**Kick-off: remote-controlled tracked firefighting robot with water cannon**

We provide contract fire cover for refineries, warehouses and tunnels, and build our own field equipment. Crews now carry hoses to places where a roof may fall or a tank may burst. This robot goes instead. A fire engine feeds it by hose, so it carries no pump or tank. We need 60 a year.

**Access and driving**
- Width at most 820 mm, length 1,400 mm, height 1,300 mm with the nozzle dipped for travel. Mass at most 250 kg unladen.
- 200 kg payload on the deck.
- 4 km/h on the flat; 35 degree ramps unladen, 20 degrees laden; 150 mm kerbs.
- Five hours of mixed use. Our chargers are 48 V.

**Water**
- 1,900 L/min at 7 bar at the nozzle, wherever it is aimed.
- Up to 10 bar working pressure, tested at 15 bar.
- Aim all round, and from 30 degrees below level to 75 above. Jet and fog.
- The jet must never tip the robot, even if the pressure jumps or control is lost.
- A crew member must be able to aim by hand without power.

**Surroundings**
- Outdoors, wet, and close enough to a fire for strong radiant heat. Hull and electrical boxes IP67.
- An emergency stop on the machine.

**Interfaces**
- Hose: male G2.
- Cannon: 2 1/2 inch class 150 flange, whose mounting takes 4,000 N rearward.
- Nozzle: 2 1/2 NH thread, to suit our stock.

This is a premium product. Reliability comes before price, but we won't pay for looks.

Our shop does machining and sheet metal. There is no budget for moulds or dies, and our lathes take work up to 250 mm in diameter.

# The design

**The jet against a light machine**

I start with the recoil, because it decides more than the driving does. At 7 bar water leaves at √(2 × 700,000 / 1,000) = 37 m/s, and 1,900 L/min is 31.7 kg/s, so the push is about 1,190 N. At 10 bar it is 1,700 N. My layout puts the jet 1,016 mm above the floor, so a level jet at 7 bar tips with 1,209 N m. A 200 kg robot whose lugs reach 348 mm from its centre line resists with 1,962 × 0.348 = 683 N m abeam. It would fall over.

Ballast doesn't save it. Even at the full 820 mm width the lever is only about 0.39 m, and using 0.8 of the righting moment takes 1,209 / (0.8 × 0.39) = 3,900 N, nearly 400 kg. At 250 kg the jet would have to lie below about 640 mm, and the deck, pipe and two swivels don't fit under that. Outriggers would block a doorway and must be folded before a retreat.

So I put a throttle in the nozzle. The computer knows both aiming angles, the hull's tilt and the water pressure. It opens the throttle only so far that 10 bar, or the measured pressure if higher, uses 0.8 of the righting moment, and it closes the throttle before it lowers or swings the aim. A pressure jump to 10 / 0.8 = 12.5 bar, or a frozen aim, is then already covered. The price is flow in a flat jet, and I report it below.

The throttle slides on the barrel and shuts on the baffle's cone. Six millimetres of travel opens a gap of 6 × cos 30° = 5.2 mm, about 960 mm² round a 59 mm circle. The flow needs 847 mm² without losses. The seat lies at radius 29 to 30 and the seal at 30, so little pressure area is unbalanced. I estimate 650 N to open it at 10 bar, against an 800 N actuator. If supply or bus fails, the actuator's capacitors shut it in 6 / 2 = 3 s.

**Aiming without fighting the water**

A simple side outlet would put the jet beside the pan axis. With a 76 mm swivel that is at least 1,700 × 0.076 = 129 N m on the drive. Instead the waterway loops out and back, so the jet's line crosses both axes and the recoil turns neither. The drives then lift the nozzle, roughly 10 kg at 0.2 m or 20 N m, and overcome seal drag. Each has a 1.8 N m gearmotor and a 54:1 worm, rated 38 N m at the axis. The worm's lead angle is 4.5 degrees, so it should hold without a brake. A knob on each worm gives hand aiming, and slips at about 2 N m so that a strong arm can't overload the stops. Each swivel runs on two angular-contact bearings, back to back, behind the pressure seal.

**Moving 400 kg through a doorway**

The hull is 440 mm wide between two 130 mm tracks. An in-line motor and reducer on each side would collide in the middle. Right-angle reducers end 10 mm short of the centre line and let the motors lie lengthwise.

Each side has a 600 W motor and 36:1 reduction: 64 N m rated and 190 N m peak at a sprocket of 160 mm pitch radius. The 35 degree ramp asks 1,962 × sin 35° × 0.16 / 2 = 90 N m a side, and 20 degrees laden asks 107 N m, both before rolling drag. A laden turn on the spot, with friction of 0.6, asks 0.6 × 3,924 × 0.835 / (4 × 0.61) × 0.16 = 129 N m. All three are short-time duty, watched by the motors' thermistors. The 6 N m brakes hold 6 × 36 / 0.16 = 1,350 N a side, against 1,130 N for the laden robot at 35 degrees.

If the whole laden robot lands on one drive, 3,900 N bends the 35 mm shaft with 270 N m at its outer bearing, about 65 MPa in 42CrMo4. Two wheels flank each sprocket, so the track's horns run between them. Rollers sit in pairs on rocking bogies, which keep both pairs loaded over rubble. If a kerb puts the full weight on the outer rollers, the 20 mm bogie pin sees 3,900 × 0.0545 = 213 N m, about 285 MPa. Ordinary 304 would bend, so the pin is 17-4PH.

Two 48 V, 27 Ah packs slide in from the rear below the electronics tray. They hold 2,590 Wh, or 520 W over five hours.

**A hull that must stay square and dry**

A welded sheet hull is cheaper to buy, but it distorts, and the drive, bogie and tensioner seats would need machining on a large finished box. I use two 20 mm sides of 7075 plate, routed flat and pocketed to walls of 4 to 7 mm, with dowelled and screwed cross pieces. The dowels carry the load. Seams take sealant; deck and floor close on rubber gaskets. Two crossmembers, tenoned into the sides, carry the deck rails under the cannon. The pedestal's cross screws lie in the rails' slots, so recoil doesn't rely on friction there: eight M5 screws share 4,000 N at 500 N each.

**Sixty a year, almost without moulds**

Nearly everything is milled, turned or laser-cut. Drive wheels are 295 mm across, too big for our lathes, so they are milled from plate. The three hollow bends of the waterway can't be milled, and are sand-cast round cores from A356. They are welded to machined 6061 pieces. The two gear housings have their bearing and worm seats bored afterwards, because welding pulls them. The main pipe is stainless tube with a bought elbow at each end. I buy tracks, motors, reducers, packs, actuators, cameras, radio and valves.

The cannon's supply and video leads plug into keyed sockets on deck and control box, with loops long enough for half a turn each way. Two spray rails wet the hull against radiant heat. The stop button has two contacts: one drops the main contactor, the other removes the drives' torque and closes the brakes.

Assembly starts with the cross pieces on the right side, then the left side and the sealant. Reducers and motors go in from inside, then the bearing units from outside, then floor, tray and running gear. With the idler run forward, the track is hung over the drive wheels and slid onto the inner idler wheel and rollers, and the outer ones follow; a worn track comes off the same way. The cannon is built on the bench and drops onto its base, held by two latches.

**Verdicts**

- Width: met, 740 of 820 mm. Length: met, about 1,210 of 1,400 mm with the nozzle dipped. Height: met, 1,160 of 1,300 mm.
- Mass: about 200 of 250 kg by my tally; met, to be weighed.
- Payload: drives and bogie pins are sized for it. The 6 mm deck wants the load spread, and the pipe, spray rails and leads leave little free room on it. A load frame that stands over them, clear of the jet, isn't in the model yet and must be drawn before release; then to be tested.
- Speed: met, 83 rpm × 1.008 m = 5 km/h against 4.
- Ramps: torque is there for short climbs, but 35 degrees needs friction of tan 35° = 0.7, more than the 0.6 I assume for turning. Grip and motor heat are to be tested. At 0.6 it slides and 0.7 leaves no reserve, so I order the tracks in a rubber that grips with 0.8 on dry concrete. A laden turn then asks 129 × 0.8 / 0.6 = 172 N m before rolling drag, close to the 190 N m peak; to be tested. Wet, the rubber grips less, and below 0.7 the robot slides down a 35 degree ramp even with its brakes closed, so grip is to be tested on wet ramps too; if it falls short, the tracks need another tread. The filled hose pulls as well: at 35 degrees a grip of 0.8 leaves only 1,962 × (0.8 × cos 35° − sin 35°) = 160 N for it, so the length it can drag uphill has to be worked out. Kerbs: the front axle is 180 mm up, above a 150 mm edge; to be tested.
- Five hours: the packs allow 520 W on average; to be tested. 48 V: the packs are too, but whether your chargers' end voltage and plug suit their lithium cells isn't shown; please send me both.
- Flow: **missed for flat and downward jets.** I estimate 930 L/min level ahead, 610 abeam and 560 astern at 7 bar. Aimed 30 degrees down ahead, the recoil also lifts, which leaves 930 × 1.016 / (1.016 × cos 30° + 0.725 × sin 30°) = 760. The throttle may open fully only from 32, 54 and 67 degrees above level. The full 1,900 L/min is to be tested. It passes the inlet's 45 mm bore at 20 m/s, so the losses up to the nozzle must be worked out first: above 10 − 7 = 3 bar, the waterway must widen. Do you accept the lower flows, or prefer outriggers or a robot of 560 kg or more? Even at full width, 10 bar asks 1,700 × 1.016 / (0.8 × 0.39) = 5,540 N of weight, with its centre moved back to the middle of the tracks; where it lies now, a jet astern would leave hardly any reserve.
- 15 bar: to be tested on every cannon and its pipework.
- Aim: met. The drives reach 180 degrees each way, and 45 below to 90 above. A jet 30 degrees down toward the right rear passes the two radio antennas, up to 710 mm from the pan axis, with its lower edge at 1,016 − 710 × tan 30° − 40 = 566 mm. Half-metre antennas would stand in it, so these are 50 mm stubs that end at 540 mm; radio range is to be tested. Dead astern, a straight inlet would hold the feed hose in the jet, so an elbow turns it down by 45 degrees. The jet's lower edge passes the elbow, 722 mm behind the axis, at 1,016 − 722 × tan 30° − 40 = 559 mm, and the elbow's top lies at 521 mm. From there the hose falls more steeply than the jet, which meets it only on the floor. The rear camera sits 95 mm to the right, out from behind the hose. Jet and fog: a 15 mm sleeve stroke; pattern to be tested.
- No tipping: **missed with a nozzle from your stock.** With the robot's own nozzle it is covered by calculation; it relies on sensors and software, so it needs a tethered test. A nozzle from your stock has no such throttle, and could tip the robot. So the throttle must move into the main pipe, where it limits any nozzle; its openings and the flows above have to be worked out anew. The model below has neither that throttle nor the hand valve of the next point, and can't be released without them.
- Hand aiming: **missed for spraying.** The knob asks about 1.3 N m, to be tested. Without power the throttle shuts, so the crew can aim but not spray. A hand valve must bypass it through an orifice too small for any jet to tip the robot, and the throttle's openings must allow for this valve being left open. That costs flat jets some more flow, and how far the small jet throws is to be tested.
- IP67 and radiant heat: to be tested. The cannon's gear housings are only spray-sealed, and drain.
- Emergency stop: met, by a latching button on the right side; it stops the tracks as told above, and the throttle shuts the water in 3 s.
- G2 and NH thread: met. Flange: **missed at the bolt holes.** Diameter and bolt circle are class 150, and both halves are 22.5 mm thick; the standard's 7/8 inch is 22.2 mm. But the four holes are 18 mm, not 3/4 inch or 19 mm, and must be opened in both halves. 4,000 N on the mounting: to be proof-pulled.
- Shop limits: met at the lathe, where the largest piece is the 190 mm idler wheel. The castings need patterns and core boxes, which are mould tooling: will you pay for them, or must the bends be built up from bought elbows? The gaskets are to be knife-cut, without dies. Cost: not costed.

design.py (build123d, millimetres) builds the pieces and their assembly, and ends with product, the parts list, where each made piece names the folder of its shop programs. Its other words: bodies: what moves as one, the first standing still; joins: how the copies of a body hold; joints: a tree, each at 0 in the pose drawn; stops: copies that meet at the end of a range; couples: gears, screws, belts and cables; followers: pushed along until they touch; rolls: how it runs on the floor; cables: drawn only; order: each copy with the way it comes from, and how far; show: about six seconds of the product at work; along: threaded on before the wire is fixed; carries: the load of its use; yearly: how many are made in a year; spec: the ratings, loads, sizes and flows of such a product; drives: what moves each axis; tools: tool points with their payload; tolerances: datums, sizes and fits that matter, by piece. Part 1 of 6:

FILE: design.py
"""Tracked firefighting robot with a remote water monitor. x forward, y to its left, z up."""

from functools import cache
from math import acos, atan, atan2, ceil, cos, degrees, hypot, pi, radians, sin, tan

from build123d import *


UP, DOWN, FORE, AFT, LEFT, RIGHT = (0, 0, 1), (0, 0, -1), (1, 0, 0), (-1, 0, 0), (0, 1, 0), (0, -1, 0)
SIDES = (-1, 1)  # right, left
PITCH = {3: 0.5, 4: 0.7, 5: 0.8, 6: 1, 8: 1.25, 10: 1.5, 12: 1.75, 16: 2}
CLEAR = {3: 3.4, 4: 4.5, 5: 5.5, 6: 6.6, 8: 9, 12: 12.5, 16: 18}
G_QUARTER, G_TWO, NH_THREAD = (13.16, 1.337), (59.6, 2.309), (77.94, 3.387)  # G1/4, G2 (ISO 228), 2 1/2 NH (NFPA 1963)
G_TWO_FEMALE, NH_FEMALE = 59.62, 78.33  # major diameters that the inside threads are cut to
EDGE_BREAK, FINE_BREAK = 0.5, 0.3  # on cut edges that a hand meets
GASKET_T, GASKET_FITTED, GLAND_H = 2, 1.6, 25
FOAM_T, FOAM_FITTED, LEDGE = 3, 2, 3  # closed-cell gaskets, and the ledge that they lie on under a lid
KEY_W, HUB_KEYWAY, WHEEL_KEYWAY = 8, 18.3, 34.6  # DIN 6885
PANEL_HOLE, SOCKET_NECK, SOCKET_REAR, PLUG_END = 16.2, 16, 8, 48  # circular connectors M16 (IEC 61076-2-106), from the panel's inner face

# Hull
HULL_REAR, HULL_FRONT, HULL_BOTTOM, HULL_TOP = -410, 530, 89, 437
HULL_HALF, WALL = 220, 20
INNER_HALF = HULL_HALF - WALL
CORNER, NOSE_Z, TAIL_Z, CHIN_Z = 40, 358, 381, 135
DECK_REAR, DECK_FRONT = HULL_REAR + CORNER, HULL_FRONT - CORNER
COVER_T, COVER_HALF, SEAM_Y = 6, 217, 209
DECK_Z = HULL_TOP + GASKET_FITTED + COVER_T
FLOOR_Z = HULL_BOTTOM - GASKET_FITTED
HULL_OUTLINE = [(HULL_REAR, HULL_BOTTOM), (DECK_FRONT, HULL_BOTTOM), (HULL_FRONT, HULL_BOTTOM + CORNER), (HULL_FRONT, NOSE_Z),
                (DECK_FRONT, HULL_TOP), (DECK_REAR, HULL_TOP), (HULL_REAR, TAIL_Z)]
RECESS = [(-32, 410, 20), (-78, 299, 18), (330, 349, 20), (330, 410, 20)]
LOW_POCKETS = [(-386, -284, 110, 306), (-272, -162, 172, 306), (-150, -32, 110, 290), (-20, 104, 110, 296), (114, 180, 228, 306), (192, 330, 110, 306), (342, 505, 272, 368)]
HIGH_POCKETS = [(-50, 72, 338, 416), (84, 212, 338, 416), (268, 330, 318, 416)]
FRONT_SCREWS_Z, REAR_SCREWS_Z = (150, 216, 282, 348), (103, 166, 229, 292, 355)
GLACIS_SCREW, TAIL_SCREW, CHIN_SCREW = (485, 405), (-368, 412), (494, 113)
HULL_SCREWS = [*[(HULL_FRONT - WALL / 2, z) for z in FRONT_SCREWS_Z], *[(HULL_REAR + WALL / 2, z) for z in REAR_SCREWS_Z], GLACIS_SCREW, TAIL_SCREW, CHIN_SCREW]
FRONT_DOWELS_Z, REAR_DOWELS_Z = (183, 315), (134, 323)
GLACIS_DOWELS, TAIL_DOWELS, CHIN_DOWELS = [(497, 388), (512, 368)], [(-390, 391), (-358, 404)], [(514, 126), (481, 100)]
HULL_DOWELS = [*[(HULL_REAR + WALL / 2, z) for z in REAR_DOWELS_Z], *TAIL_DOWELS, *[(HULL_FRONT - WALL / 2, z) for z in FRONT_DOWELS_Z], *GLACIS_DOWELS, *CHIN_DOWELS]
DOWEL_SEAT, DOWEL_SLOT = 6.1, (8, 6.2)  # of each pair of dowels, one stands in a round seat and the other in a slot
SEAM_GAP = 1  # between end plates and corner bars, filled with sealant
FRONT_FOOT = CHIN_Z + SEAM_GAP
END_SCREWS_Y = (-135, -45, 45, 135)
DECK_SCREWS = [*[(DECK_REAR + 10 + 120 * i, s * SEAM_Y) for i in range(8) for s in SIDES], *[(x, y) for x in (DECK_REAR + 10, DECK_FRONT - 10) for y in END_SCREWS_Y]]
FLOOR_SCREWS = [*[(HULL_REAR + 30 + 120 * i, s * SEAM_Y) for i in range(8) for s in SIDES], *[(x, y) for x in (HULL_REAR + 10, DECK_FRONT - 10) for y in END_SCREWS_Y]]
DECK_SOCKETS, DECK_GLAND = [(-70, 105), (-180, -92)], (-325, 120)
SPARE_PORT = (22, -155)
BEAM_X, TENON_Z, TENON_H, TENON_L = (240, 430), 411, 20, 8
EYE_Y, FRONT_EYE_Z, REAR_EYE_Z = 170, 403, 409
FRONT_CAMERA_Z, REAR_CAMERA_Z, REAR_CAMERA_Y, VENT_Y, PORT_Y, SWITCH_Y, SWITCH_SINK, CAMERA_SCREW_Y = 315, 345, -95, 120, -160, 70, 14, 22

# Fittings on the hull's sides
RADIO, RADIO_DEPTH = (-311, 490), 32
SHIELD = [(-68, 0, 10), (-68, -132, 30), (-42, -164, 70), (0, -183, 30), (42, -164, 70), (68, -132, 30), (68, 0, 10)]
SHIELD_SCREWS = [*[(x, -7) for x in (-54, -18, 18, 54)], *[(s * 61, y) for s in SIDES for y in (-30, -62, -94, -126)], (-34, -158), (0, -146), (34, -158)]
RADIO_SCREWS, RADIO_LEAD, RADIO_MODULE = [(s * 44, y) for s in SIDES for y in (-100, -126)], (0, -124), (0, -64)
RADIO_KNOB, ANTENNA_GAP = (0, -168), 75
BUTTON, STATUS_LAMP, GUARD_SCREWS = (-120, 383), (-211, 384), [(x, y) for x in (-50, 50) for y in (-18, 18)]
LAMP_BRACKET, LAMP_GLAND, LAMP_OUT = (404, 420), (356, 392), 34
LAMP_ELBOW_OUT, LAMP_ELBOW_R, LAMP_ELBOW_H = 22, 16, 34
LAMP_BRACKET_SCREWS, LAMP_SCREWS = [(0, 19), (0, 31)], [(-10, 0), (10, 0)]

# Batteries and electronics
PACK_L, PACK_W, PACK_H, PACK_Y, PACK_RISE = 300, 150, 180, 95, 22
PACK_Z = FLOOR_Z + PACK_RISE + PACK_H / 2
PACK_KEY, PACK_PLAY, PACK_PIN_Z, PACK_PIN_L, PACK_PINS = 25, 1, 34, 40, (-50, 50)
HATCH_W, HATCH_H, HATCH_T, HATCH_SCREW, HANDLE_SPAN = 186, 220, 8, 101, 120
SKID_X, SKID_L, SKID_SCREWS, SKID_RAMP = -250, 270, (-100, 0, 100), (12, 3)
SOCKET_DEPTH, SOCKET_SCREW, SOCKET_FOOT_SCREWS = 20, 28, [(x, -28) for x in (-120, 0, 120)]
SOCKET_WALL_X, SOCKET_NOSE, SOCKET_BOOT = HULL_REAR + PACK_L + 2 + SOCKET_DEPTH, (46, 26, 24), 16
POLES = [(10, 0), (-10, 0)]  # plus lies to the robot's left in both bays
PILOT_PINS, DATA_PINS = ([(x, s * 8.5) for s in SIDES] for x in (3, -3))
CHARGE_SOCKET = (-40, -64)
PACK_STOP_T, PACK_STOP_H, PACK_STOP_SCREWS = 15, 45, [(0, y) for y in (-120, 0, 120)]
PACK_STOP_X = HULL_REAR + PACK_L + PACK_STOP_T / 2
RESISTOR_X, RESISTOR_SCREWS = 60, [(x, y) for x in (-15, 15) for y in (-158, 158)]
SHEET_T, BEND_R = 3, 4
TRAY_X, TRAY_Z, TRAY_L, TRAY_PLAY, TRAY_SCREWS, TRAY_SCREW_Y = -85, 300, 510, 3, (-235, -88, 78, 247), 181
TRAY_LEDGE_W, TRAY_LEDGE_T, LEDGE_SCREWS = 25, 10, (-193, -71, 59, 194)
TRAY_LEDGE_AT = (TRAY_X, TRAY_Z - TRAY_LEDGE_T / 2)
TRAY_TOP = TRAY_Z + SHEET_T
GROMMETS = [(70, s * 78) for s in SIDES]
UNITS = {"Motor controller": ((130, 100, 40), [(175, -125), (175, 125)]), "Converter": ((120, 70, 36), [(-15, 135)]), "Brake chopper": ((100, 60, 30), [(-15, -145)]),
         "Computer": ((140, 110, 50), [(-170, -95)]), "Video switch": ((140, 90, 34), [(-170, 95)]), "Contactor": ((56, 76, 60), [(175, 0)])}
POWER_BOARD, POWER_BOARD_AT, MONITOR_BOARD, BOARD_T, PILLAR = (140, 100), (-10, 0), (66, 124), 1.6, 10
PLUGS = {"video": (-48, 42), "supply": (-20, 42), "monitor": (15, 42), "left lamp": (48, 42), "coil": (62, 0), "computer": (-42, -42), "radio": (-15, -42),
         "status": (4, -42), "stop": (25, -42), "right lamp": (48, -42), "right torque": (62, -15), "left torque": (62, 15), "precharge": (62, 29), "pressure": (-62, -15),
         "right pack": (-62, 3), "left pack": (-62, 18)}  # on the power board

# Running gear
TRACK_Y, TRACK_W = 305, 130
TRACK_T, LUG_H, HORN_H, LINKS, TRACK_PHASE = 18, 14.5, 28, 35, 2.5
WHEEL_R, IDLER_R, ROLLER_R, ROLLER_HOLE = 147.5, 95, 50, 11
TREAD_Z = TRACK_T + LUG_H
DRIVE, IDLER, PIVOT = (420, TREAD_Z + WHEEL_R), (-415, TREAD_Z + IDLER_R), (147, 140)
ROLLERS = [(x, TREAD_Z + ROLLER_R - PIVOT[1]) for x in (-115, 75)]
RIM_IN, RIM_W, WEB, WHEEL_RECESS, IDLER_RECESS = 27, 20, (6, 18), 274, 174
SPOKES, HUB_CIRCLE, HUB_SPIGOT, CAP_CIRCLE = 6, 95, 76, 11
TEETH, TRACK_PITCH, SPROCKET_T, TOOTH_TIP_R = 14, 72, 12, 163
HUB_IN, HUB_OUT = -43, 37  # from the middle of the track
HOUSING_CIRCLE, HOUSING_SCREWS, HOUSING_FLANGE = 142, 16, 12
HOUSING_IN, REDUCER_CIRCLE, DRIVE_BEARINGS, SEAL_AT = -40, 100, (-36, 7), 25  # from the hull's side
DRIVE_BEARING, WHEEL_BEARING = (35, 72, 17), (20, 47, 20.6)  # 6207, 3204
WHEEL_PRESS = 0.035
SEAL_LAND, SEAL_SLEEVE_AT, SEAL_SLEEVE_L = 40, DRIVE_BEARINGS[1] + DRIVE_BEARING[2], 17.5
HUB_KEY, REDUCER_KEY = (82, 63), (-60, 36)  # middle, length
REDUCER_L, MOTOR_IN, MOTOR_OFF, MOTOR_L, MOTOR_CIRCLE, DRIVE_RATIO = 170, 118, 85, 135, 90, 36
ARM_T, ARM_H, ARM_L, SPACER_L, HUB_W, BEARING_SEAT = 24, 36, 195, 17, 27, 2
AXLE_END = RIM_IN + BEARING_SEAT + WHEEL_BEARING[2]
GUIDE_X, GUIDE_H, GUIDE_BACK, GUIDE_WALL, BLOCK_X, SLIDE_PLAY = (32, 253), 70, -20, 15, 140, 0.1
GUIDE_FACE = ARM_T / 2 + SLIDE_PLAY
GUIDE_BOLTS, GUIDE_SCREWS = [(x, s * 26) for x in (184, 221) for s in SIDES], [(x, s * 26) for x in (41, 96) for s in SIDES]
GUIDE_DOWELS, DOWEL_L, DOWEL_OUT, DOWEL_CLEAR = [(149, 0), (244, 0)], 16, 6, 10.2
TAKE_UP, SLACKEN, STOP_PIN_X = 8, 30, 126  # the idler's travel aft and forward
BRACKET_W, BRACKET_T, BRACKET_OUT = 72, 13, 71
PIN_SEAT = 30  # how deep the pivot pin stands in its bracket
BRACKET_SCREWS = [(s * 23, y) for y in (68, 42, 16) for s in SIDES]
ROCKER_TOP, ROCK, ROCK_STOP_H = -24, 15, 17

# Pipework and pedestal
PIPE_D, PIPE_WALL, PIPE_Z, PIPE_REAR, ELBOW_R = 60.3, 2.8, 506, -355, 76  # 2 inch schedule 10, long-radius elbow
PIPE_BORE = PIPE_D - 2 * PIPE_WALL
PAN_X, VALVE_X, SADDLE_X = 310, 125, -138
INLET_ELBOW_R, SOCKET_L = 84.5, 47  # the elbow turns the hose down by 45 degrees, out of a dipped jet
VALVE_BOSS_H, VALVE_Y, VALVE_WAY = 42, 22, 20
HOSE_THREAD, INLET_COLLAR, INLET_FLATS = (-48, -33), -20, 60
INLET_SEAT, VALVE_PORT, JET_PORT, SPRAY_WALL, TRANSMITTER_X = 26, 11, 7, 2, -250
SADDLE_SCREWS, SADDLE_FEET = [(x, s * 42) for x in (-21, 21) for s in SIDES], [(0, s * 36) for s in SIDES]
SPRAY_D, SPRAY_X, SPRAY_Y, SPRAY_Z, SPRAY_L, JET_X, JET_BOSS_H = 25, 52, 185, 482, 876, 207, 31
CLAMP_X, CLAMP_FEET = (-174, 349), (-8, 8)
RAIL_X, RAIL_Y, RAIL_L, RAIL_H, RAIL_SCREWS = 335, 105, 260, 9.4, (-55, 0, 55)
FOOT_SCREWS, FOOT_GRIP, DOVETAIL = (-12, 12), 6, 27.6
FOOT_HOLE, FOOT_RECESS, FOOT_SINK = 10, 16.5, 4.5  # the plate floats 1 each way on feet that are already clamped to their rails
CROSS_SCREWS, JAW_L, JAW_TOP, JAW_FACE, JAW_VEE = (-10, 10), 32, 12.5, 8.4, 3
PLATE_Z, PLATE_T, POST_H, POST_R, POST_SCREWS, POST_ANGLES = 517, 10, 56, 64, (-14, 14), (-90, 0, 90)
PIPE_WAY, KEY_HOLE = 70, 18
FLANGE_D, FLANGE_CIRCLE, FLANGE_T, BASE_T = 178, 139.7, 22.5, 22.5  # 2 1/2 inch class 150
RING_Z = PLATE_Z + PLATE_T + POST_H
FLANGE_Z = RING_Z + PLATE_T
BASE_Z = FLANGE_Z + FLANGE_T + GASKET_FITTED
COLUMN_Z = BASE_Z + BASE_T

# Monitor
PAN_Z, TILT_Z, TILT_Y, DROOP = 756, 1016, -61, 28
WAY_D, WAY_BORE, OUTLET_R, BEND_RADIUS, BEND_SPAN, BEND_LEAN = 70, 54, 40, 45, 145, 13
LATCH_PIN_Z, LATCH_SCREW_Z, TIE_Z = 31, 67, -19
BASE_STEP, BASE_SEAL_AT = 42, 53
WELD_LIP, WELD_LIP_L, WELD_ROOT, WELD_BEVEL, WELD_REACH = 29, 3, 30.5, 30, 8  # radius and length of a backing lip; radius, angle and width of a bevel
SWIVEL_D, SWIVEL_L, GEAR_CASE_L, HOUSING_ROUND, RETAINER_CIRCLE, RETAINER_T = 106, 76, 62, 3, 98, 6
SWIVEL_BEARING, WORM_BEARING, TAIL_BEARING = (65, 90, 13), (12, 28, 12), (12, 21, 5)  # 71913, 3001, 6801
SWIVEL_BEARINGS, SWIVEL_SEAL_AT, SPIGOT_L, SWIVEL_KEY = (2, 41), 64.2, 69, (28, 25)
SPIGOT_SEAT, SPIGOT_LAND, SPIGOT_LEAD_IN = SWIVEL_BEARING[0] - 0.01, SWIVEL_BEARING[0] - 0.24, 0.8
SPACER_AT, SHIM_AT = (start + SWIVEL_BEARING[2] for start in SWIVEL_BEARINGS)
SHIM_T, CLIP_T, CLIP_GROOVE, RETAINER_GAP = 0.8, 2.5, (62, 2.65), 0.4
CLIP_END, WEEP_END, DUST_SEAL_AT = SHIM_AT + SHIM_T + CLIP_T, SHIM_AT + 4, -RETAINER_T / 2
OVERRUN = 3  # from the end of the controller's range to the hard stop
PAN_END, TILT_ENDS = 180 + OVERRUN, (DROOP - 45 - OVERRUN, DROOP + 90 + OVERRUN)
FULL_FLOW_AIM = {"ahead": 32, "abeam": 54, "astern": 67}  # above level, from which the throttle may open fully on flat ground
STOP_Z, STOP_TIP, STOP_DOG, STOP_RING_T, LUG_R, LUG_HALF, TILT_LUG = 19.5, 37.3, 5.5, 7.6, 41, 10, 160
TILT_STOPS, LOST_MOTION = [TILT_LUG + end + s * LUG_HALF for s, end in zip(SIDES, TILT_ENDS)], PAN_END + LUG_HALF - 180
PAN_STOPS, PAN_LUG, WHEEL_FLOAT = TILT_STOPS[:1], TILT_STOPS[0] - 180, 0.2
MODULE, WHEEL_TEETH, WORM_PD, WORM_Z, WORM_L, BACKLASH = 1.5, 54, 19, 30, 28, 0.15
WORM_X, WORM_LEAD, WORM_ANGLE = (MODULE * WHEEL_TEETH + WORM_PD) / 2, pi * MODULE, degrees(atan(MODULE / WORM_PD))
WORM_BLOCK, MOTOR_END, KNOB_END, WORM_BEARINGS, KNOB_SCREW = 50, -54, 36, (-50, 23), 66
WORM_HOLE, WHEEL_FACE, KNOB_D, KNOB_GRIP = 19, 12, 78, (83, 103)
CLUTCH_D, KNOB_BORE, CLUTCH_AT, CLUTCH_WASHER_T, KNOB_FLOOR, SPRING_FREE, SPRING_FITTED = 16, 18, 77, 1.5, 92, 1.85, 1.35
CLUTCH_SPRINGS, SPRING_T = 2, 0.8  # nested, so that their forces add
CLUTCH_CLIP_AT = KNOB_FLOOR + SPRING_FITTED + (CLUTCH_SPRINGS - 1) * SPRING_T + CLUTCH_WASHER_T
WHEEL_OD, THROAT_R, WORM_PASSAGE, WORM_SEAL_W, TANG_SLOT = 85, 8, 23.5, 5, (4.1, 7)
BLOCK_SCREWS = [(x, y) for x in (-19, 19) for y in (-19, 19)]
MOTOR_PLATE_T, GEARMOTOR_CIRCLE, GEARMOTOR_PILOT = 10, 36, 22
GEARMOTOR_L, ENCODER_L = 92, 26
TILT_CASE, TILT_CASE_SCREWS = (72, 145, 64), [(31, -22), (31, 22), (31, 0)]
TILT_LID_SCREWS, TILT_GLAND = [(s * 30.5, y) for s in SIDES for y in (-15, -105)], (-5, -24)
MOTOR_OPENING, MOTOR_OPENING_DEPTH = (47, 49, 5.5), 24
PAN_CASE_TOP = 52
PAN_CASE = [(-70, -26, 25), (-20, -37, 40), (42, -37, 25), (42, PAN_CASE_TOP, 10), (-61, PAN_CASE_TOP, 3), (-61, 29, 12), (-92, 17, 3), (-92, -8, 15)]
PAN_CASE_T, CAP_FLANGE, PAN_LID_SCREWS, PAN_GLAND_X = 32, 5, [(-25, 43), (32, 43), (-62, -12)], 18
CAP_SEAT, CAP_GROOVE_D, CAP_GROOVE_W, CAP_SEAL_AT = 68, 64.8, 2.5, 2.5
LEAD_IN_L, CAP_LEAD_IN_L, LEAD_IN_ANGLE, LEAD_IN_ROUND = 1.5, 1, 20, 0.3  # for the cap's O-ring (ISO 3601-2)
LEAD_IN_RISE = LEAD_IN_L * tan(radians(LEAD_IN_ANGLE))
BOX_SIZE, BOX_AT, BOX_FLOOR, LID_T = (84, 162, 56), (-98, 897), 9, 4
CAP_RING_AT = CAP_FLANGE + LID_T + 0.5  # a bright ring keeps the lid on the motor's cap
BOX_SCREWS, BOX_LID_SCREWS = [(-17, -30), (-17, 20)], [(x, y) for x in (-36, 36) for y in (-75, 75)]
LID_SOCKETS = [*[(x, y) for y in (-54, -18, 18) for x in (-16, 16)], (0, 54)]  # supply, video, tilt, pan, pattern, camera, throttle
LID_HEADERS = [(-16, -45), (16, -45), (-16, 0), (16, 0), (-16, 45), (16, 30), (16, 45)]  # their leads' places on the monitor board

# Nozzle, along the jet from the tilt axis
NIPPLE_THREAD, NIPPLE_END, BARREL_REAR, BARREL_FRONT, SPIDER_AT, BAFFLE_AT, BAFFLE_T, SLEEVE_SEAL_AT = 61, 88, 64, 256, 132, 336, 18, 278
SLEEVE_AT, HEAD_AT, HEAD_CONE_AT, NOZZLE_TIP, HEAD_THREAD, SLEEVE_TRAVEL = 218, 287, 344, 360, (84, 1.5), 15
GUIDE_RINGS, GUIDE_RING_W = (244, 333), 5.5
NH_GASKET, NH_RECESS, NH_SEAT = (65.1, 81, 4.8), 82.6, NIPPLE_END + 4  # 2 1/2 NH (NFPA 1963)
THROTTLE_AT, COLLAR_END = 145, 172
THROTTLE_BORE, THROTTLE_WAY_AT, THROTTLE_RINGS, THROTTLE_SEAL_AT, THROTTLE_PIN_AT, THROTTLE_PIN_L = 60, 270, (150, 249), 238, 162.5, 40
THROTTLE_TRAVEL, LEVEL_OPENING = 6, 2.8  # fully open; for a level jet ahead
BAFFLE_ROOT, BAFFLE_R, BAFFLE_SLOPE, THROTTLE_SEAT = 9, 31, 30, (29, 30)  # radii and angle of the cone, and radii of the land that shuts on it
BARREL_STEP = THROTTLE_AT - THROTTLE_TRAVEL
THROTTLE_ROD_Y, THROTTLE_CASE, THROTTLE_CASE_AT, THROTTLE_SCREWS, BAND_EAR_T = -60, (-25, 25, -90, -46), 22, [(s * 18, -66) for s in SIDES], 14
FLUTES, FOG_TEETH = 12, 36
BAND_AT, ACTUATOR_AT, ACTUATOR_END, ACTUATOR_TOP, ROD_UP, ROD_PIN_AT = 112, 146, 271, 121, 97, 308
ACTUATOR_SCREWS, LINK_SCREWS, LINK_SEAT, BAND_SCREW_AT, BAND_GROOVE = [(73, s * 13) for s in SIDES], (254, 265), 46, 126, 2
MOUNT_SCREWS, CAMERA_SCREWS, CAMERA_UP, CAMERA_AT, CAMERA_FOOT = (177, 249), (198, 222), 188, 120, 147
CAMERA_GLAND, FOG_SLOT, FLUTE_L = -12, 6, 51


# ---------------------------------------------------------------- places and features


def at(x=0, y=0, z=0, up=UP, ahead=None):
    """A place whose z points along up and whose x points along ahead."""
    return Location(Plane((x, y, z), x_dir=ahead or (LEFT if up[0] else FORE), z_dir=up))


def spots(points, z=0, up=UP):
    return [at(x, y, z, up) for x, y in points]


def ring(diameter, count, start=0):
    return [(diameter / 2 * cos(radians(start + 360 * i / count)), diameter / 2 * sin(radians(start + 360 * i / count))) for i in range(count)]


def corners(length, width, inset):
    return [(i * (length / 2 - inset), j * (width / 2 - inset)) for i in SIDES for j in SIDES]


def outline(points):
    """A sketch through corners (x, y), (x, y, radius) or (x, y, 0, chamfer)."""
    area = sum(a[0] * b[1] - b[0] * a[1] for a, b in zip(points, [*points[1:], points[0]]))
    with BuildSketch() as shape:
        Polygon(*[p[:2] for p in (points if area > 0 else points[::-1])], align=None)
        for x, y, *size in points:
            if size:
                corner = shape.vertices().sort_by_distance((x, y, 0))[0]
                fillet(corner, size[0]) if size[0] else chamfer(corner, size[1])
    return shape.sketch


def oblong(x0, x1, y0, y1, radius=0):
    with BuildSketch() as shape:
        with Locations(((x0 + x1) / 2, (y0 + y1) / 2)):
            RectangleRounded(x1 - x0, y1 - y0, radius) if radius else Rectangle(x1 - x0, y1 - y0)
    return shape.sketch


def centred(length, width, radius=0):
    return oblong(-length / 2, length / 2, -width / 2, width / 2, radius)


def discs(diameter, points=((0, 0),)):
    with BuildSketch() as shape:
        with Locations(*points):
            Circle(diameter / 2)
    return shape.sketch


def slot(x, y, length, width, angle=0):
    with BuildSketch() as shape:
        with Locations((x, y)):
            SlotOverall(length, width, rotation=angle)
    return shape.sketch


def hexagon(across_flats):
    with BuildSketch() as shape:
        RegularPolygon(across_flats / 2, 6, major_radius=False)
    return shape.sketch


def windows(inner, outer, count, spoke, radius):
    """The openings between a wheel's spokes; the first spoke lies along x."""
    with BuildSketch() as shape:
        Circle(outer)
        Circle(inner, mode=Mode.SUBTRACT)
        with PolarLocations(outer / 2 + 5, count):
            Rectangle(outer, spoke, mode=Mode.SUBTRACT)
        fillet(shape.vertices(), radius)
    return shape.sketch


def pad(sketch, start, end, plane=Plane.XY, mode=Mode.ADD):
    extrude(plane.offset(start) * sketch, amount=end - start, dir=plane.z_dir, mode=mode)


def pocket(sketch, start, end, plane=Plane.XY):
    pad(sketch, start, end, plane, Mode.SUBTRACT)


def break_outline(plate):
    """Chamfers a plate's outline on both faces."""
    faces = plate.faces().sort_by(Axis.Z)
    chamfer(faces[0].outer_wire().edges() + faces[-1].outer_wire().edges(), EDGE_BREAK)


def rims(piece, diameter, *levels):
    """The circular edges of one diameter at these heights."""
    return [edge for edge in piece.edges().filter_by(GeomType.CIRCLE) if round(2 * edge.radius, 2) == diameter and round(edge.center().Z, 2) in levels]


def window_edges(face):
    """The edges of the openings between a wheel's spokes."""
    return [edge for opening in face.inner_wires() if len(opening.edges()) > 2 for edge in opening.edges()]


def sealed_room(room, floor, top):
    """A pocket with a ledge for its gasket; the lid bears on the rim."""
    pocket(room(), floor, top)
    pocket(room(LEDGE), top - FOAM_FITTED, top)


def lid_gasket(room):
    with BuildPart() as gasket:
        pad(room(LEDGE), 0, FOAM_T)
        pocket(room(), 0, FOAM_T)
    return gasket.part


def turned(profile):
    """Revolves a half section (radius, z) about z."""
    revolve(Plane.XZ * outline(profile), Axis.Z)


def groove(radius, middle, depth=2.4, width=4, edge_break=0):
    """Corners of an outside groove, in rising z; the sizes suit an O-ring of 3 mm cord."""
    edge = (0, edge_break) if edge_break else ()
    return [(radius, middle - width / 2, *edge), (radius - depth, middle - width / 2), (radius - depth, middle + width / 2), (radius, middle + width / 2, *edge)]


def drilled(places, diameter, depth):
    with Locations(*places):
        Cylinder(diameter / 2, depth, align=(Align.CENTER, Align.CENTER, Align.MAX), mode=Mode.SUBTRACT)


def tapped(places, size, reach):
    """Blind threads for screws that reach so far in, each with its tap-drill hole beyond."""
    depth = ceil(2 * (reach + 1.6 * PITCH[size])) / 2
    drilled(places, size, depth)
    drilled(places, round(size - PITCH[size] + 0.01, 1), depth + ceil(3.2 * PITCH[size]) / 2)


def dowel_holes(places, diameter, depth):
    """Blind holes that end in the drill's point."""
    drilled(places, diameter, depth)
    with Locations(*[place * at(z=-depth, up=DOWN) for place in places]):
        Cone(diameter / 2, 0.02, 0.3 * diameter, align=(Align.CENTER, Align.CENTER, Align.MIN), mode=Mode.SUBTRACT)


def counterbored(places, size, depth, sink):
    drilled(places, CLEAR[size], depth)
    drilled(places, {4: 8, 5: 10, 6: 11, 8: 15}[size], sink)


def countersunk(places, size, depth):
    with Locations(*places):
        CounterSinkHole(CLEAR[size] / 2, 1.12 * size, depth, 90)


def waterway(path, outside=WAY_D, bore=WAY_BORE):
    """Sweeps a round passage along a path."""
    start = Plane(path @ 0, z_dir=path % 0)
    sweep(start * discs(outside), path)
    if bore:
        sweep(start * discs(bore), path, mode=Mode.SUBTRACT)


def weld_bevel(radius):
    """How far a weld's bevel falls from its root out to a radius."""
    return (radius - WELD_ROOT) * tan(radians(WELD_BEVEL))


def weld_lip(face, way, radius):
    """Corners of a machined end, from the bore outward: a lip that centres the casting and backs the weld, then the bevel."""
    tip = face + way * (WELD_LIP_L - 0.2)
    return [(WAY_BORE / 2, tip), (WELD_LIP - 0.05, tip, 0, 0.5), (WELD_LIP - 0.05, face), (WELD_ROOT, face), (radius, face - way * weld_bevel(radius))]


def weld_sockets(places):
    """A casting's ends, counterbored for the lips and bevelled."""
    with BuildPart(mode=Mode.PRIVATE) as cutter:
        turned([(WELD_ROOT - 1, -weld_bevel(WELD_ROOT - 1)), (WELD_ROOT + WELD_REACH, -weld_bevel(WELD_ROOT + WELD_REACH)), (WELD_ROOT + WELD_REACH, 1)])
    drilled(places, 2 * WELD_LIP, WELD_LIP_L)
    for place in places:
        add(place * cutter.part, mode=Mode.SUBTRACT)


def radial(angles, radius, z):
    """Places on a cylinder about z, pointing outward."""
    return [Rot(0, 0, angle) * at(radius, 0, z, FORE) for angle in angles]


def bent_angle(width, foot, leg):
    """Sheet along x: its foot lies on z = 0 toward -y, and its leg stands against y = 0."""
    section = [(-foot, 0), (0, 0, BEND_R + SHEET_T), (0, leg), (-SHEET_T, leg), (-SHEET_T, SHEET_T, BEND_R), (-foot, SHEET_T)]
    pad(outline(section), -width / 2, width / 2, Plane.YZ)


# ---------------------------------------------------------------- standard parts


@cache
def make_screw(standard, size, length):
    key = {3: 2.5, 4: 3, 5: 4, 6: 5, 8: 6, 16: 14}[size] if standard == "ISO4762" else {3: 2, 4: 2.5, 5: 3, 6: 4, 8: 5}[size]
    shank = [(0, -length), (size / 2, -length, 0, min(0.12 * size, 0.6))]
    with BuildPart() as screw:
        if standard == "ISO4762":
            head, top = {3: 5.5, 4: 7, 5: 8.5, 6: 10, 8: 13, 16: 24}[size] / 2, size
            turned([*shank, (size / 2, 0), (head, 0), (head, top, 0, 0.1 * size), (0, top)])
        elif standard == "ISO7380":
            head, top = {3: 5.7, 4: 7.6, 5: 9.5, 6: 10.5, 8: 14}[size] / 2, 0.55 * size
            turned([*shank, (size / 2, 0), (head, 0), (head, 0.15 * top), (0.85 * head, 0.55 * top, 0.4 * size), (0.52 * head, top), (0, top)])
        elif standard == "ISO10642":
            top = 0
            turned([*shank, (size / 2, -0.62 * size), (1.12 * size, 0), (0, 0)])
        else:
            top, key = 0, size / 2 if standard == "ISO4026" else key
            turned([*shank, (size / 2, 0), (0, 0)])
        pocket(hexagon(key), top - 0.44 * size, top)
    return screw.part


def make_stop_screw():
    """ISO 4028 M8 x 16, from the tip of its dog point."""
    with BuildPart() as screw:
        turned([(0, 0), (STOP_DOG / 2, 0, 0, 0.3), (STOP_DOG / 2, 4.2), (4, 4.2, 0, 0.8), (4, 16, 0, 0.6), (0, 16)])
        pocket(hexagon(4), 11, 16)
    return screw.part


def make_nut(size, across_flats, height):
    with BuildPart() as nut:
        turned([(size / 2, 0), (0.6 * across_flats, 0, 0, 0.11 * across_flats), (0.6 * across_flats, height, 0, 0.11 * across_flats), (size / 2, height)])
        pad(hexagon(across_flats), 0, height, mode=Mode.INTERSECT)
    return nut.part


def make_washer(bore, outside, height):
    with BuildPart() as washer:
        turned([(bore / 2, 0), (outside / 2, 0), (outside / 2, height), (bore / 2, height)])
    return washer.part


def make_dowel(diameter, length):
    with BuildPart() as dowel:
        turned([(0, 0), (diameter / 2, 0, 0, 0.6), (diameter / 2, length, 0, 0.6), (0, length)])
    return dowel.part


def raceway(bore, outside, width, play):
    """Where a bearing's rings part; its balls go with the outer ring."""
    radius = bore / 2 + max(0.16 * (outside - bore), 0.072 * bore) + play
    return [(radius, 0), *groove(radius, width / 2, 0.8, width / 4 - play), (radius, width)]


def make_inner_ring(bore, outside, width):
    with BuildPart() as inner:
        turned([(bore / 2, 0, 0, 0.5), *raceway(bore, outside, width, 0), (bore / 2, width, 0, 0.5)])
    return inner.part


def make_outer_ring(bore, outside, width):
    with BuildPart() as outer:
        turned([(outside / 2, 0, 0, 0.5), *raceway(bore, outside, width, 0.05), (outside / 2, width, 0, 0.5)])
    return outer.part


def make_o_ring(bore, cord):
    with BuildPart() as o_ring:
        Torus((bore + cord) / 2, cord / 2)
    return o_ring.part


def make_circlip(bore, outside, thickness):
    with BuildPart() as clip:
        turned([(bore / 2, 0), (outside / 2, 0), (outside / 2, thickness), (bore / 2, thickness)])
        pocket(oblong(0, outside, -3, 3), 0, thickness)
    return clip.part


def make_key(width, height, length, form="A"):
    """DIN 6885, along z, with its underside on x = 0. Form A has round ends, B square ones."""
    with BuildPart() as key:
        pad(slot(0, 0, length, width, 90) if form == "A" else centred(width, length), 0, height, Plane.YZ)
    return key.part


@cache
def make_gland(grooves=()):
    with BuildPart() as gland:
        turned([(0, -8), (8, -8), (8, 5.5), (10.6, 5.5), *[corner for z in grooves for corner in groove(10.6, z, 1.5, 2.5)], (10.6, GLAND_H, 3), (0, GLAND_H)])
        pad(hexagon(19), 0, 3.5)
        pocket(discs(10.4), -8, GLAND_H)
    return gland.part


def make_elbow_gland():
    """Its elbow swivels on the threaded stem, and points along x."""
    bend = Pos(0, 0, LAMP_ELBOW_OUT) * at(up=FORE, ahead=UP) * quarter_turn(LAMP_ELBOW_R)
    with BuildPart() as gland:
        pad(discs(16), -WALL, 0)
        pad(hexagon(22), 0, LAMP_ELBOW_OUT - LAMP_ELBOW_R)
        pocket(discs(10.4), -WALL, LAMP_ELBOW_OUT - LAMP_ELBOW_R)
        waterway(bend, 19, 10.4)
        for diameter, start, end in ((21, LAMP_ELBOW_R, LAMP_ELBOW_H - 8), (16, LAMP_ELBOW_H - 8, LAMP_ELBOW_H)):
            pad(Pos(0, LAMP_ELBOW_OUT) * (discs(diameter) - discs(10.4)), start, end, Plane.YZ)
    return gland.part


def make_blanking_plug():
    with BuildPart() as plug:
        turned([(0, -8), (8, -8), (8, 0), (11, 0), (11, 14, 0, 2), (0, 14)])
        pad(hexagon(24), 0, 8)
    return plug.part


def make_panel_socket():
    """It goes in from behind the panel with its lead on, and seals on its flange."""
    with BuildPart() as socket:
        turned([(0, -SOCKET_REAR), (7, -SOCKET_REAR), (7, -3), (11, -3), (11, 0), (8, 0), (8, SOCKET_NECK, 0, 0.5), (6, SOCKET_NECK, 0, 0.5), (6, 8), (0, 8)])
        pad(oblong(4.8, 6.5, -1, 1), 8, SOCKET_NECK - 1)  # key
    return socket.part


def make_socket_nut():
    with BuildPart() as nut:
        pad(hexagon(20), 0, 3)
        pocket(discs(16), 0, 3)
    return nut.part


def make_cable_plug():
    """z as for its socket."""
    with BuildPart() as plug:
        turned([(0, 8.2), (5.9, 8.2, 0, 0.5), (5.9, SOCKET_NECK), (8, SOCKET_NECK), (8, 10), (10.5, 10, 0, 0.5), *groove(10.5, 24, 1, 2), (10.5, 38), (7, PLUG_END), (0, PLUG_END)])
        pocket(oblong(4.7, 6.5, -1.1, 1.1), 8, SOCKET_NECK)
    return plug.part


def make_eye_bolt():
    """DIN 580 M10."""
    with BuildPart() as eye:
        turned([(0, -17), (5, -17, 0, 0.8), (5, 0), (12.5, 0), (12.5, 3), (7, 9), (0, 9)])
        with Locations(at(0, 0, 23, FORE)):
            Torus(17.5, 5)
    return eye.part


def make_pillar():
    with BuildPart() as pillar:
        pad(hexagon(5.5), 0, PILLAR)
        pocket(discs(3), 0, PILLAR)
    return pillar.part


def make_box_pillar():
    with BuildPart() as pillar:
        pad(hexagon(5.5), 0, PILLAR)
        pad(discs(3), -5, 0)
        pocket(discs(3), PILLAR - 6, PILLAR)
    return pillar.part


# ---------------------------------------------------------------- hull


def shifted(origin, points):
    return [(origin[0] + x, origin[1] + y) for x, y in points]


@cache
def side_plate():
    """What both sides share. x forward, y up, the outer face on z = 0."""
    with BuildPart() as side:
        pad(outline(HULL_OUTLINE), -WALL, 0)
        pocket(outline(RECESS), -3, 0)
        chamfer(side.edges().group_by(Axis.Z)[-1], 2)
        for depth, pockets in ((15, LOW_POCKETS), (13, HIGH_POCKETS)):
            for box in pockets:
                pocket(oblong(*box, 12), -WALL, depth - WALL)
        for x in BEAM_X:  # mortises for the crossmembers
            pocket(oblong(x - 17, x + 17, TENON_Z - TENON_H / 2, TENON_Z + TENON_H / 2, 6.5), -WALL, TENON_L + 1 - WALL)
        with Locations(DRIVE):
            CounterSinkHole(60, 61, WALL, 90)
        counterbored(spots(HULL_SCREWS), 6, WALL, 6.5)
        for (x0, y0), (x1, y1) in zip(HULL_DOWELS[::2], HULL_DOWELS[1::2]):
            pocket(discs(DOWEL_SEAT, [(x0, y0)]) + slot(x1, y1, *DOWEL_SLOT, degrees(atan2(y1 - y0, x1 - x0))), -WALL, DOWEL_OUT + 1 - WALL)
        mouths = side.faces().sort_by(Axis.Z)[0].inner_wires()
        chamfer([edge for x, y in HULL_DOWELS for edge in mouths.sort_by_distance((x, y, -WALL))[0].edges()], 0.5)
        tapped(spots(shifted(DRIVE, ring(HOUSING_CIRCLE, HOUSING_SCREWS))), 6, 13)
        tapped(spots(shifted(PIVOT, BRACKET_SCREWS) + shifted(IDLER, GUIDE_BOLTS)), 8, 12)
        dowel_holes(spots(shifted(IDLER, GUIDE_DOWELS)), DOWEL_CLEAR, DOWEL_OUT + 2)
        tapped(spots(shifted(LAMP_BRACKET, [(x, -y) for x, y in LAMP_BRACKET_SCREWS])), 5, 9)
        drilled(spots([LAMP_GLAND]), 16, WALL)
        for screws, edge, way in ((DECK_SCREWS, HULL_TOP, LEFT), (FLOOR_SCREWS, HULL_BOTTOM, RIGHT)):
            tapped([at(x, edge, SEAM_Y - HULL_HALF, way) for x, y in screws if y == SEAM_Y], 5, 8.5)
        tapped(spots(shifted(TRAY_LEDGE_AT, [(x, 0) for x in LEDGE_SCREWS]), -WALL, DOWN), 5, 10)
    return side.part


def make_right_side():
    with BuildPart() as side:
        add(side_plate())
        drilled(spots([BUTTON]), 32, WALL)
        tapped(spots(shifted(BUTTON, GUARD_SCREWS) + shifted(RADIO, RADIO_SCREWS)), 5, 10)
        drilled(spots([STATUS_LAMP]), 22, 4)
        drilled(spots([STATUS_LAMP]), 8, WALL)
        drilled(spots(shifted(RADIO, [RADIO_LEAD])), 18, WALL)
    return side.part


def make_left_side():
    with BuildPart() as side:
        mirror(side_plate(), Plane.XZ)
    return side.part


def end_holes(screws, dowels):
    """Threads and reamed holes in both ends of a plate or bar across the hull. The dowels place it and carry its load; the screws clamp."""
    tapped(screws, 6, 11.5)
    dowel_holes(dowels, 6, DOWEL_L - DOWEL_OUT + 1)


def plate_ends(heights, foot):
    return [at(s * INNER_HALF, z - foot, -WALL / 2, (s, 0, 0)) for s in SIDES for z in heights]


def camera_seat(height, across=0):
    drilled([at(across, height)], 30, WALL)
    tapped([at(across + s * CAMERA_SCREW_Y, height) for s in SIDES], 4, 6)


def make_front_plate():
    """x across, y up from its lower edge, the outer face on z = 0."""
    height = NOSE_Z - SEAM_GAP - FRONT_FOOT
    with BuildPart() as plate:
        pad(oblong(-INNER_HALF, INNER_HALF, 0, height), -WALL, 0)
        for box in ((-178, -38, 12, height - 12), (38, 178, 12, height - 12), (-28, 28, 12, 150)):
            pocket(oblong(*box, 12), -WALL, -6)
        end_holes(plate_ends(FRONT_SCREWS_Z, FRONT_FOOT), plate_ends(FRONT_DOWELS_Z, FRONT_FOOT))
        camera_seat(FRONT_CAMERA_Z - FRONT_FOOT)
    return plate.part


def make_seam_sealant():
    with BuildPart() as bead:
        pad(oblong(-INNER_HALF, INNER_HALF, 0, SEAM_GAP), -WALL, 0)
    return bead.part


def pack_section(left, play=0):
    """The upper left corner is cut off, so that a pack passes its opening one way round only."""
    x, y, radius, key = left * (PACK_W / 2 + play), PACK_H / 2 + play, 9 + play, PACK_KEY + 0.6 * play
    return outline([(-x, -y, radius), (x, -y, radius), (x, y - key, radius), (x - left * key, y, radius), (-x, y, radius)])


def make_rear_plate():
    middle, row = PACK_Z - HULL_BOTTOM, REAR_CAMERA_Z - HULL_BOTTOM
    with BuildPart() as plate:
        pad(oblong(-INNER_HALF, INNER_HALF, 0, TAIL_Z - SEAM_GAP - HULL_BOTTOM), -WALL, 0)
        for s in SIDES:
            pocket(Pos(s * PACK_Y, middle) * pack_section(-1, PACK_PLAY), -WALL, 0)
            tapped([at(s * PACK_Y, middle + k * HATCH_SCREW) for k in SIDES], 6, 10.5)
        end_holes(plate_ends(REAR_SCREWS_Z, HULL_BOTTOM), plate_ends(REAR_DOWELS_Z, HULL_BOTTOM))
        tapped([at(y, 0, -WALL / 2, RIGHT) for y in END_SCREWS_Y], 5, 8.5)
        camera_seat(row, -REAR_CAMERA_Y)
        drilled([at(-VENT_Y, row)], 12, WALL)
        drilled([at(-PORT_Y, row)], 16, WALL)
        drilled([at(-SWITCH_Y, row)], 48, SWITCH_SINK)
        drilled([at(-SWITCH_Y, row)], 22.5, WALL)  # IEC 60947-5-1 panel hole
    return plate.part


def corner_bar(section, origin, screw, dowels):
    """A bevelled bar across the hull, from its section in the side view."""
    pad(outline([(x - origin[0], z - origin[1]) for x, z in section]), -INNER_HALF, INNER_HALF, Plane.XZ)
    end_holes(*[[at(x - origin[0], s * INNER_HALF, z - origin[1], (0, s, 0)) for s in SIDES for x, z in holes] for holes in ([screw], dowels)])


def eye_places(way, knee, height):
    """The seats of two eye bolts on a sloping end, from the deck's edge."""
    drop = HULL_TOP - knee
    return [at(way * CORNER * (HULL_TOP - height) / drop, s * EYE_Y, height - HULL_TOP, (way * drop, 0, CORNER)) for s in SIDES]


def make_glacis():
    section = [(DECK_FRONT, HULL_TOP), (HULL_FRONT, NOSE_Z), (HULL_FRONT - 24, NOSE_Z), (DECK_FRONT - WALL, 400), (DECK_FRONT - WALL, HULL_TOP)]
    with BuildPart() as glacis:
        corner_bar(section, (DECK_FRONT, HULL_TOP), GLACIS_SCREW, GLACIS_DOWELS)
        tapped([at(-10, y) for y in END_SCREWS_Y], 5, 10)
        tapped(eye_places(1, NOSE_Z, FRONT_EYE_Z), 10, 17)
    return glacis.part


def make_tail_bar():
    section = [(DECK_REAR, HULL_TOP), (HULL_REAR, TAIL_Z), (DECK_REAR, TAIL_Z), (DECK_REAR + WALL, TAIL_Z + WALL), (DECK_REAR + WALL, HULL_TOP)]
    with BuildPart() as bar:
        corner_bar(section, (DECK_REAR, HULL_TOP), TAIL_SCREW, TAIL_DOWELS)
        tapped([at(10, y) for y in END_SCREWS_Y], 5, 10)
        tapped(eye_places(-1, TAIL_Z, REAR_EYE_Z), 10, 17)
    return bar.part


def make_chin_bar():
    section = [(DECK_FRONT, HULL_BOTTOM), (HULL_FRONT, HULL_BOTTOM + CORNER), (HULL_FRONT, CHIN_Z), (HULL_FRONT - 28, CHIN_Z),
               (DECK_FRONT - WALL, HULL_BOTTOM + 16), (DECK_FRONT - WALL, HULL_BOTTOM)]
    with BuildPart() as bar:
        corner_bar(section, (DECK_FRONT, HULL_BOTTOM), CHIN_SCREW, CHIN_DOWELS)
        tapped([at(-10, y, 0, DOWN) for y in END_SCREWS_Y], 5, 8.5)
    return bar.part


def make_crossmember():
    """x across, y up from the tenons' middle."""
    top, tenon = HULL_TOP + GASKET_FITTED - TENON_Z, TENON_H / 2 - 0.1
    half = [(INNER_HALF + TENON_L, -tenon), (INNER_HALF + TENON_L, tenon), (INNER_HALF - 8, tenon, 6.5), (INNER_HALF - 8, top)]
    with BuildPart() as beam:
        pad(outline(half + [(-x, *rest) for x, *rest in half[::-1]]), -10, 10)
        for x, length in ((-152, 60), (-46, 80), (46, 80), (152, 60)):
            pocket(slot(x, 9, length, 16), -10, 10)
        tapped([at(s * RAIL_Y, top, 0, LEFT) for s in SIDES], 6, 16)
    return beam.part

def skid_places():
    return [at(SKID_X, s * PACK_Y + k * (PACK_W / 2 - 10), 0, ahead=(k, 0, 0)) for s in SIDES for k in SIDES]


def make_floor():
    with BuildPart() as floor:
        pad(oblong(HULL_REAR, DECK_FRONT, -COVER_HALF, COVER_HALF, 4), -COVER_T, 0)
        break_outline(floor)
        drilled(spots(FLOOR_SCREWS), CLEAR[5], COVER_T)
        drilled([skid * at(x) for skid in skid_places() for x in SKID_SCREWS], 5, COVER_T)
        drilled([at(SOCKET_WALL_X - y, x) for x, y in SOCKET_FOOT_SCREWS], 5, COVER_T)
        drilled(spots(shifted((PACK_STOP_X, 0), PACK_STOP_SCREWS) + shifted((RESISTOR_X, 0), RESISTOR_SCREWS)), 5, COVER_T)
        chamfer(rims(floor, 5, -COVER_T), FINE_BREAK)
    return floor.part


def make_deck():
    with BuildPart() as deck:
        pad(oblong(DECK_REAR, DECK_FRONT, -COVER_HALF, COVER_HALF, 4), -COVER_T, 0)
        break_outline(deck)
        countersunk(spots(DECK_SCREWS), 5, COVER_T)
        drilled([at(x, s * RAIL_Y) for x in BEAM_X for s in SIDES], CLEAR[6], COVER_T)
        drilled([at(RAIL_X + x, s * RAIL_Y) for x in RAIL_SCREWS for s in SIDES], 6, COVER_T)
        drilled(spots(shifted((SADDLE_X, 0), SADDLE_FEET)), CLEAR[8], COVER_T)
        drilled([at(x, s * SPRAY_Y + y) for x in CLAMP_X for s in SIDES for y in CLAMP_FEET], CLEAR[5], COVER_T)
        drilled(spots([DECK_GLAND, SPARE_PORT]), 16, COVER_T)
        drilled(spots(DECK_SOCKETS), PANEL_HOLE, COVER_T)
    return deck.part


def cover_gasket(rear, screws):
    with BuildPart() as gasket:
        pad(oblong(rear, DECK_FRONT, -COVER_HALF, COVER_HALF, 4), 0, GASKET_T)
        pocket(oblong(rear + WALL, DECK_FRONT - WALL, -INNER_HALF, INNER_HALF, 4), 0, GASKET_T)
        pocket(discs(6, screws), 0, GASKET_T)
    return gasket.part


def make_deck_gasket():
    return cover_gasket(DECK_REAR, DECK_SCREWS)


def make_floor_gasket():
    return cover_gasket(HULL_REAR, FLOOR_SCREWS)


# ---------------------------------------------------------------- fittings on the hull


def radio_room(wider=0):
    """The antennas' threads open into its flat wall, 2 clear of the corners."""
    return oblong(-54 - wider, 54 + wider, -137 - wider, -14 + wider, 6.5 + wider)


def make_radio_gasket():
    return lid_gasket(radio_room)


def make_radio_housing():
    with BuildPart() as housing:
        pad(outline(SHIELD), 0, RADIO_DEPTH)
        sealed_room(radio_room, 6, RADIO_DEPTH)
        tapped(spots(SHIELD_SCREWS, RADIO_DEPTH), 3, 7)
        tapped(spots([RADIO_KNOB], RADIO_DEPTH), 8, 9)
        drilled(spots(RADIO_SCREWS, 6), CLEAR[5], 6)
        drilled(spots([RADIO_LEAD], 6), 18, 6)
        drilled(spots(shifted(RADIO_MODULE, [(-45, 0), (45, 0)]), 6), 3, 6)
        drilled([at(s * ANTENNA_GAP / 2, 0, 18, LEFT) for s in SIDES], 16, 14)
    return housing.part


def make_radio_lid():
    with BuildPart() as lid:
        pad(outline(SHIELD), 0, LID_T)
        pocket(discs(CLEAR[3], SHIELD_SCREWS), 0, LID_T)
        pocket(discs(CLEAR[8], [RADIO_KNOB]), 0, LID_T)
    return lid.part


def make_radio_knob():
    with BuildPart() as knob:
        turned([(0, -12), (4, -12, 0, 0.6), (4, -2.5), (3.1, -2.5), (3.1, 0), (15, 0), (15, 9, 0, 1), (12, 9), (11, 7.5), (0, 7.5)])
    return knob.part


def make_radio():
    with BuildPart() as radio:
        pad(centred(100, 20, 3), 0, 5)
        pad(centred(78, 56, 3), 0, 18)
        pocket(discs(CLEAR[3], [(-45, 0), (45, 0)]), 0, 5)
    return radio.part


def make_antenna():
    with BuildPart() as antenna:
        turned([(0, -16), (8, -16, 0, 1), (8, 0), (9.5, 0), (9.5, 17), (8, 18), (8, 22), (9.5, 23), (9.5, 50, 3), (0, 50)])
    return antenna.part


def make_button_guard():
    with BuildPart() as guard:
        pad(centred(114, 52, 5), 0, 6)
        pad(centred(114, 52) & discs(86), 6, 32)
        pocket(discs(60), 6, 32)
        pocket(centred(40, 52), 6, 32)
        drilled(spots([(0, 0)], 6), 22.5, 6)  # IEC 60947-5-1 panel hole
        drilled(spots(GUARD_SCREWS, 6), CLEAR[5], 6)
    return guard.part


def make_panel_switch():
    with BuildPart() as switch:
        turned([(0, -50), (10, -50), (10, -18), (11, -18), (11, 0), (14.5, 0), (14.5, 7, 0, 1), (7.05, 7), (7.05, -4), (0, -4)])
    return switch.part


def make_stop_button():
    with BuildPart() as button:
        turned([(0, 0), (7, 0), (7, 12), (16, 12), (16, 21, 4), (6, 24, 20), (0, 24)])
    return button.part


def make_main_switch_knob():
    with BuildPart() as knob:
        turned([(0, -3.9), (7, -3.9), (7, 7.2), (13, 7.2), (13, 10, 0, 1), (0, 10)])
        pad(slot(0, 0, 24, 7, 90), 10, 22)
    return knob.part


def make_status_lamp():
    with BuildPart() as lamp:
        turned([(0, -24), (4, -24), (4, 0), (6, 0), (6, 2), (4, 3), (3.5, 6, 2.5), (0, 6)])
    return lamp.part


def make_lamp_bracket():
    with BuildPart() as bracket:
        bent_angle(40, 46, 40)
        drilled([at(x, 0, z, LEFT) for x, z in LAMP_BRACKET_SCREWS], CLEAR[5], SHEET_T)
        drilled(spots(shifted((0, -LAMP_OUT), LAMP_SCREWS), SHEET_T), CLEAR[5], SHEET_T)
    return bracket.part


def make_lamp():
    with BuildPart() as lamp:
        pad(outline([(-34, 0, 6), (54, 0), (54, 66), (-34, 66, 40)]), -29, 29, Plane.XZ)
        fillet([e for e in lamp.edges() if abs(abs(e.center().Y) - 29) < 0.01 and e.center().X < 53], 5)
        pad(oblong(-31, 31, -2, 68, 7), 54, 63, Plane.YZ)
        pocket(oblong(-26, 26, 3, 63, 4), 59, 63, Plane.YZ)
        add(make_lamp_lens(), mode=Mode.SUBTRACT)
        for y in (-16, -8, 0, 8, 16):  # cooling slots
            pocket(oblong(12, 46, y - 1.5, y + 1.5), 62, 66)
        for s in SIDES:  # a pivot's seat with its arc of detents, and the head of a case screw
            drilled([at(8, s * 29, 33, (0, s, 0))], 7, 1.5)
            drilled([at(8 + x, s * 29, 33 + z, (0, s, 0)) for x, z in ring(34, 15, -36)[:5]], 4, 1.5)
            pad(discs(6, [(32, 11)]) - Pos(32, 11) * hexagon(2.5), s * 29 - 1, s * 29 + 1, Plane.XZ)
        drilled(spots(LAMP_SCREWS, 0, DOWN), 5, 11)
    return lamp.part


def make_lamp_lens():
    with BuildPart() as lens:
        pad(oblong(-28, 28, 1, 65, 5), 59, 62, Plane.YZ)
    return lens.part


def make_driving_camera():
    with BuildPart() as camera:
        pad(slot(0, 0, 58, 38), 0, 6)
        turned([(0, -45), (14.9, -45), (14.9, 12, 0, 1), (10, 12), (9, 10), (0, 10)])
        pocket(discs(CLEAR[4], [(s * CAMERA_SCREW_Y, 0) for s in SIDES]), 0, 6)
    return camera.part


def make_vent():
    with BuildPart() as vent:
        turned([(0, -10), (6, -10), (6, 3), (8, 3), (8, 8, 2), (0, 8)])
        pad(hexagon(17), 0, 3)
    return vent.part
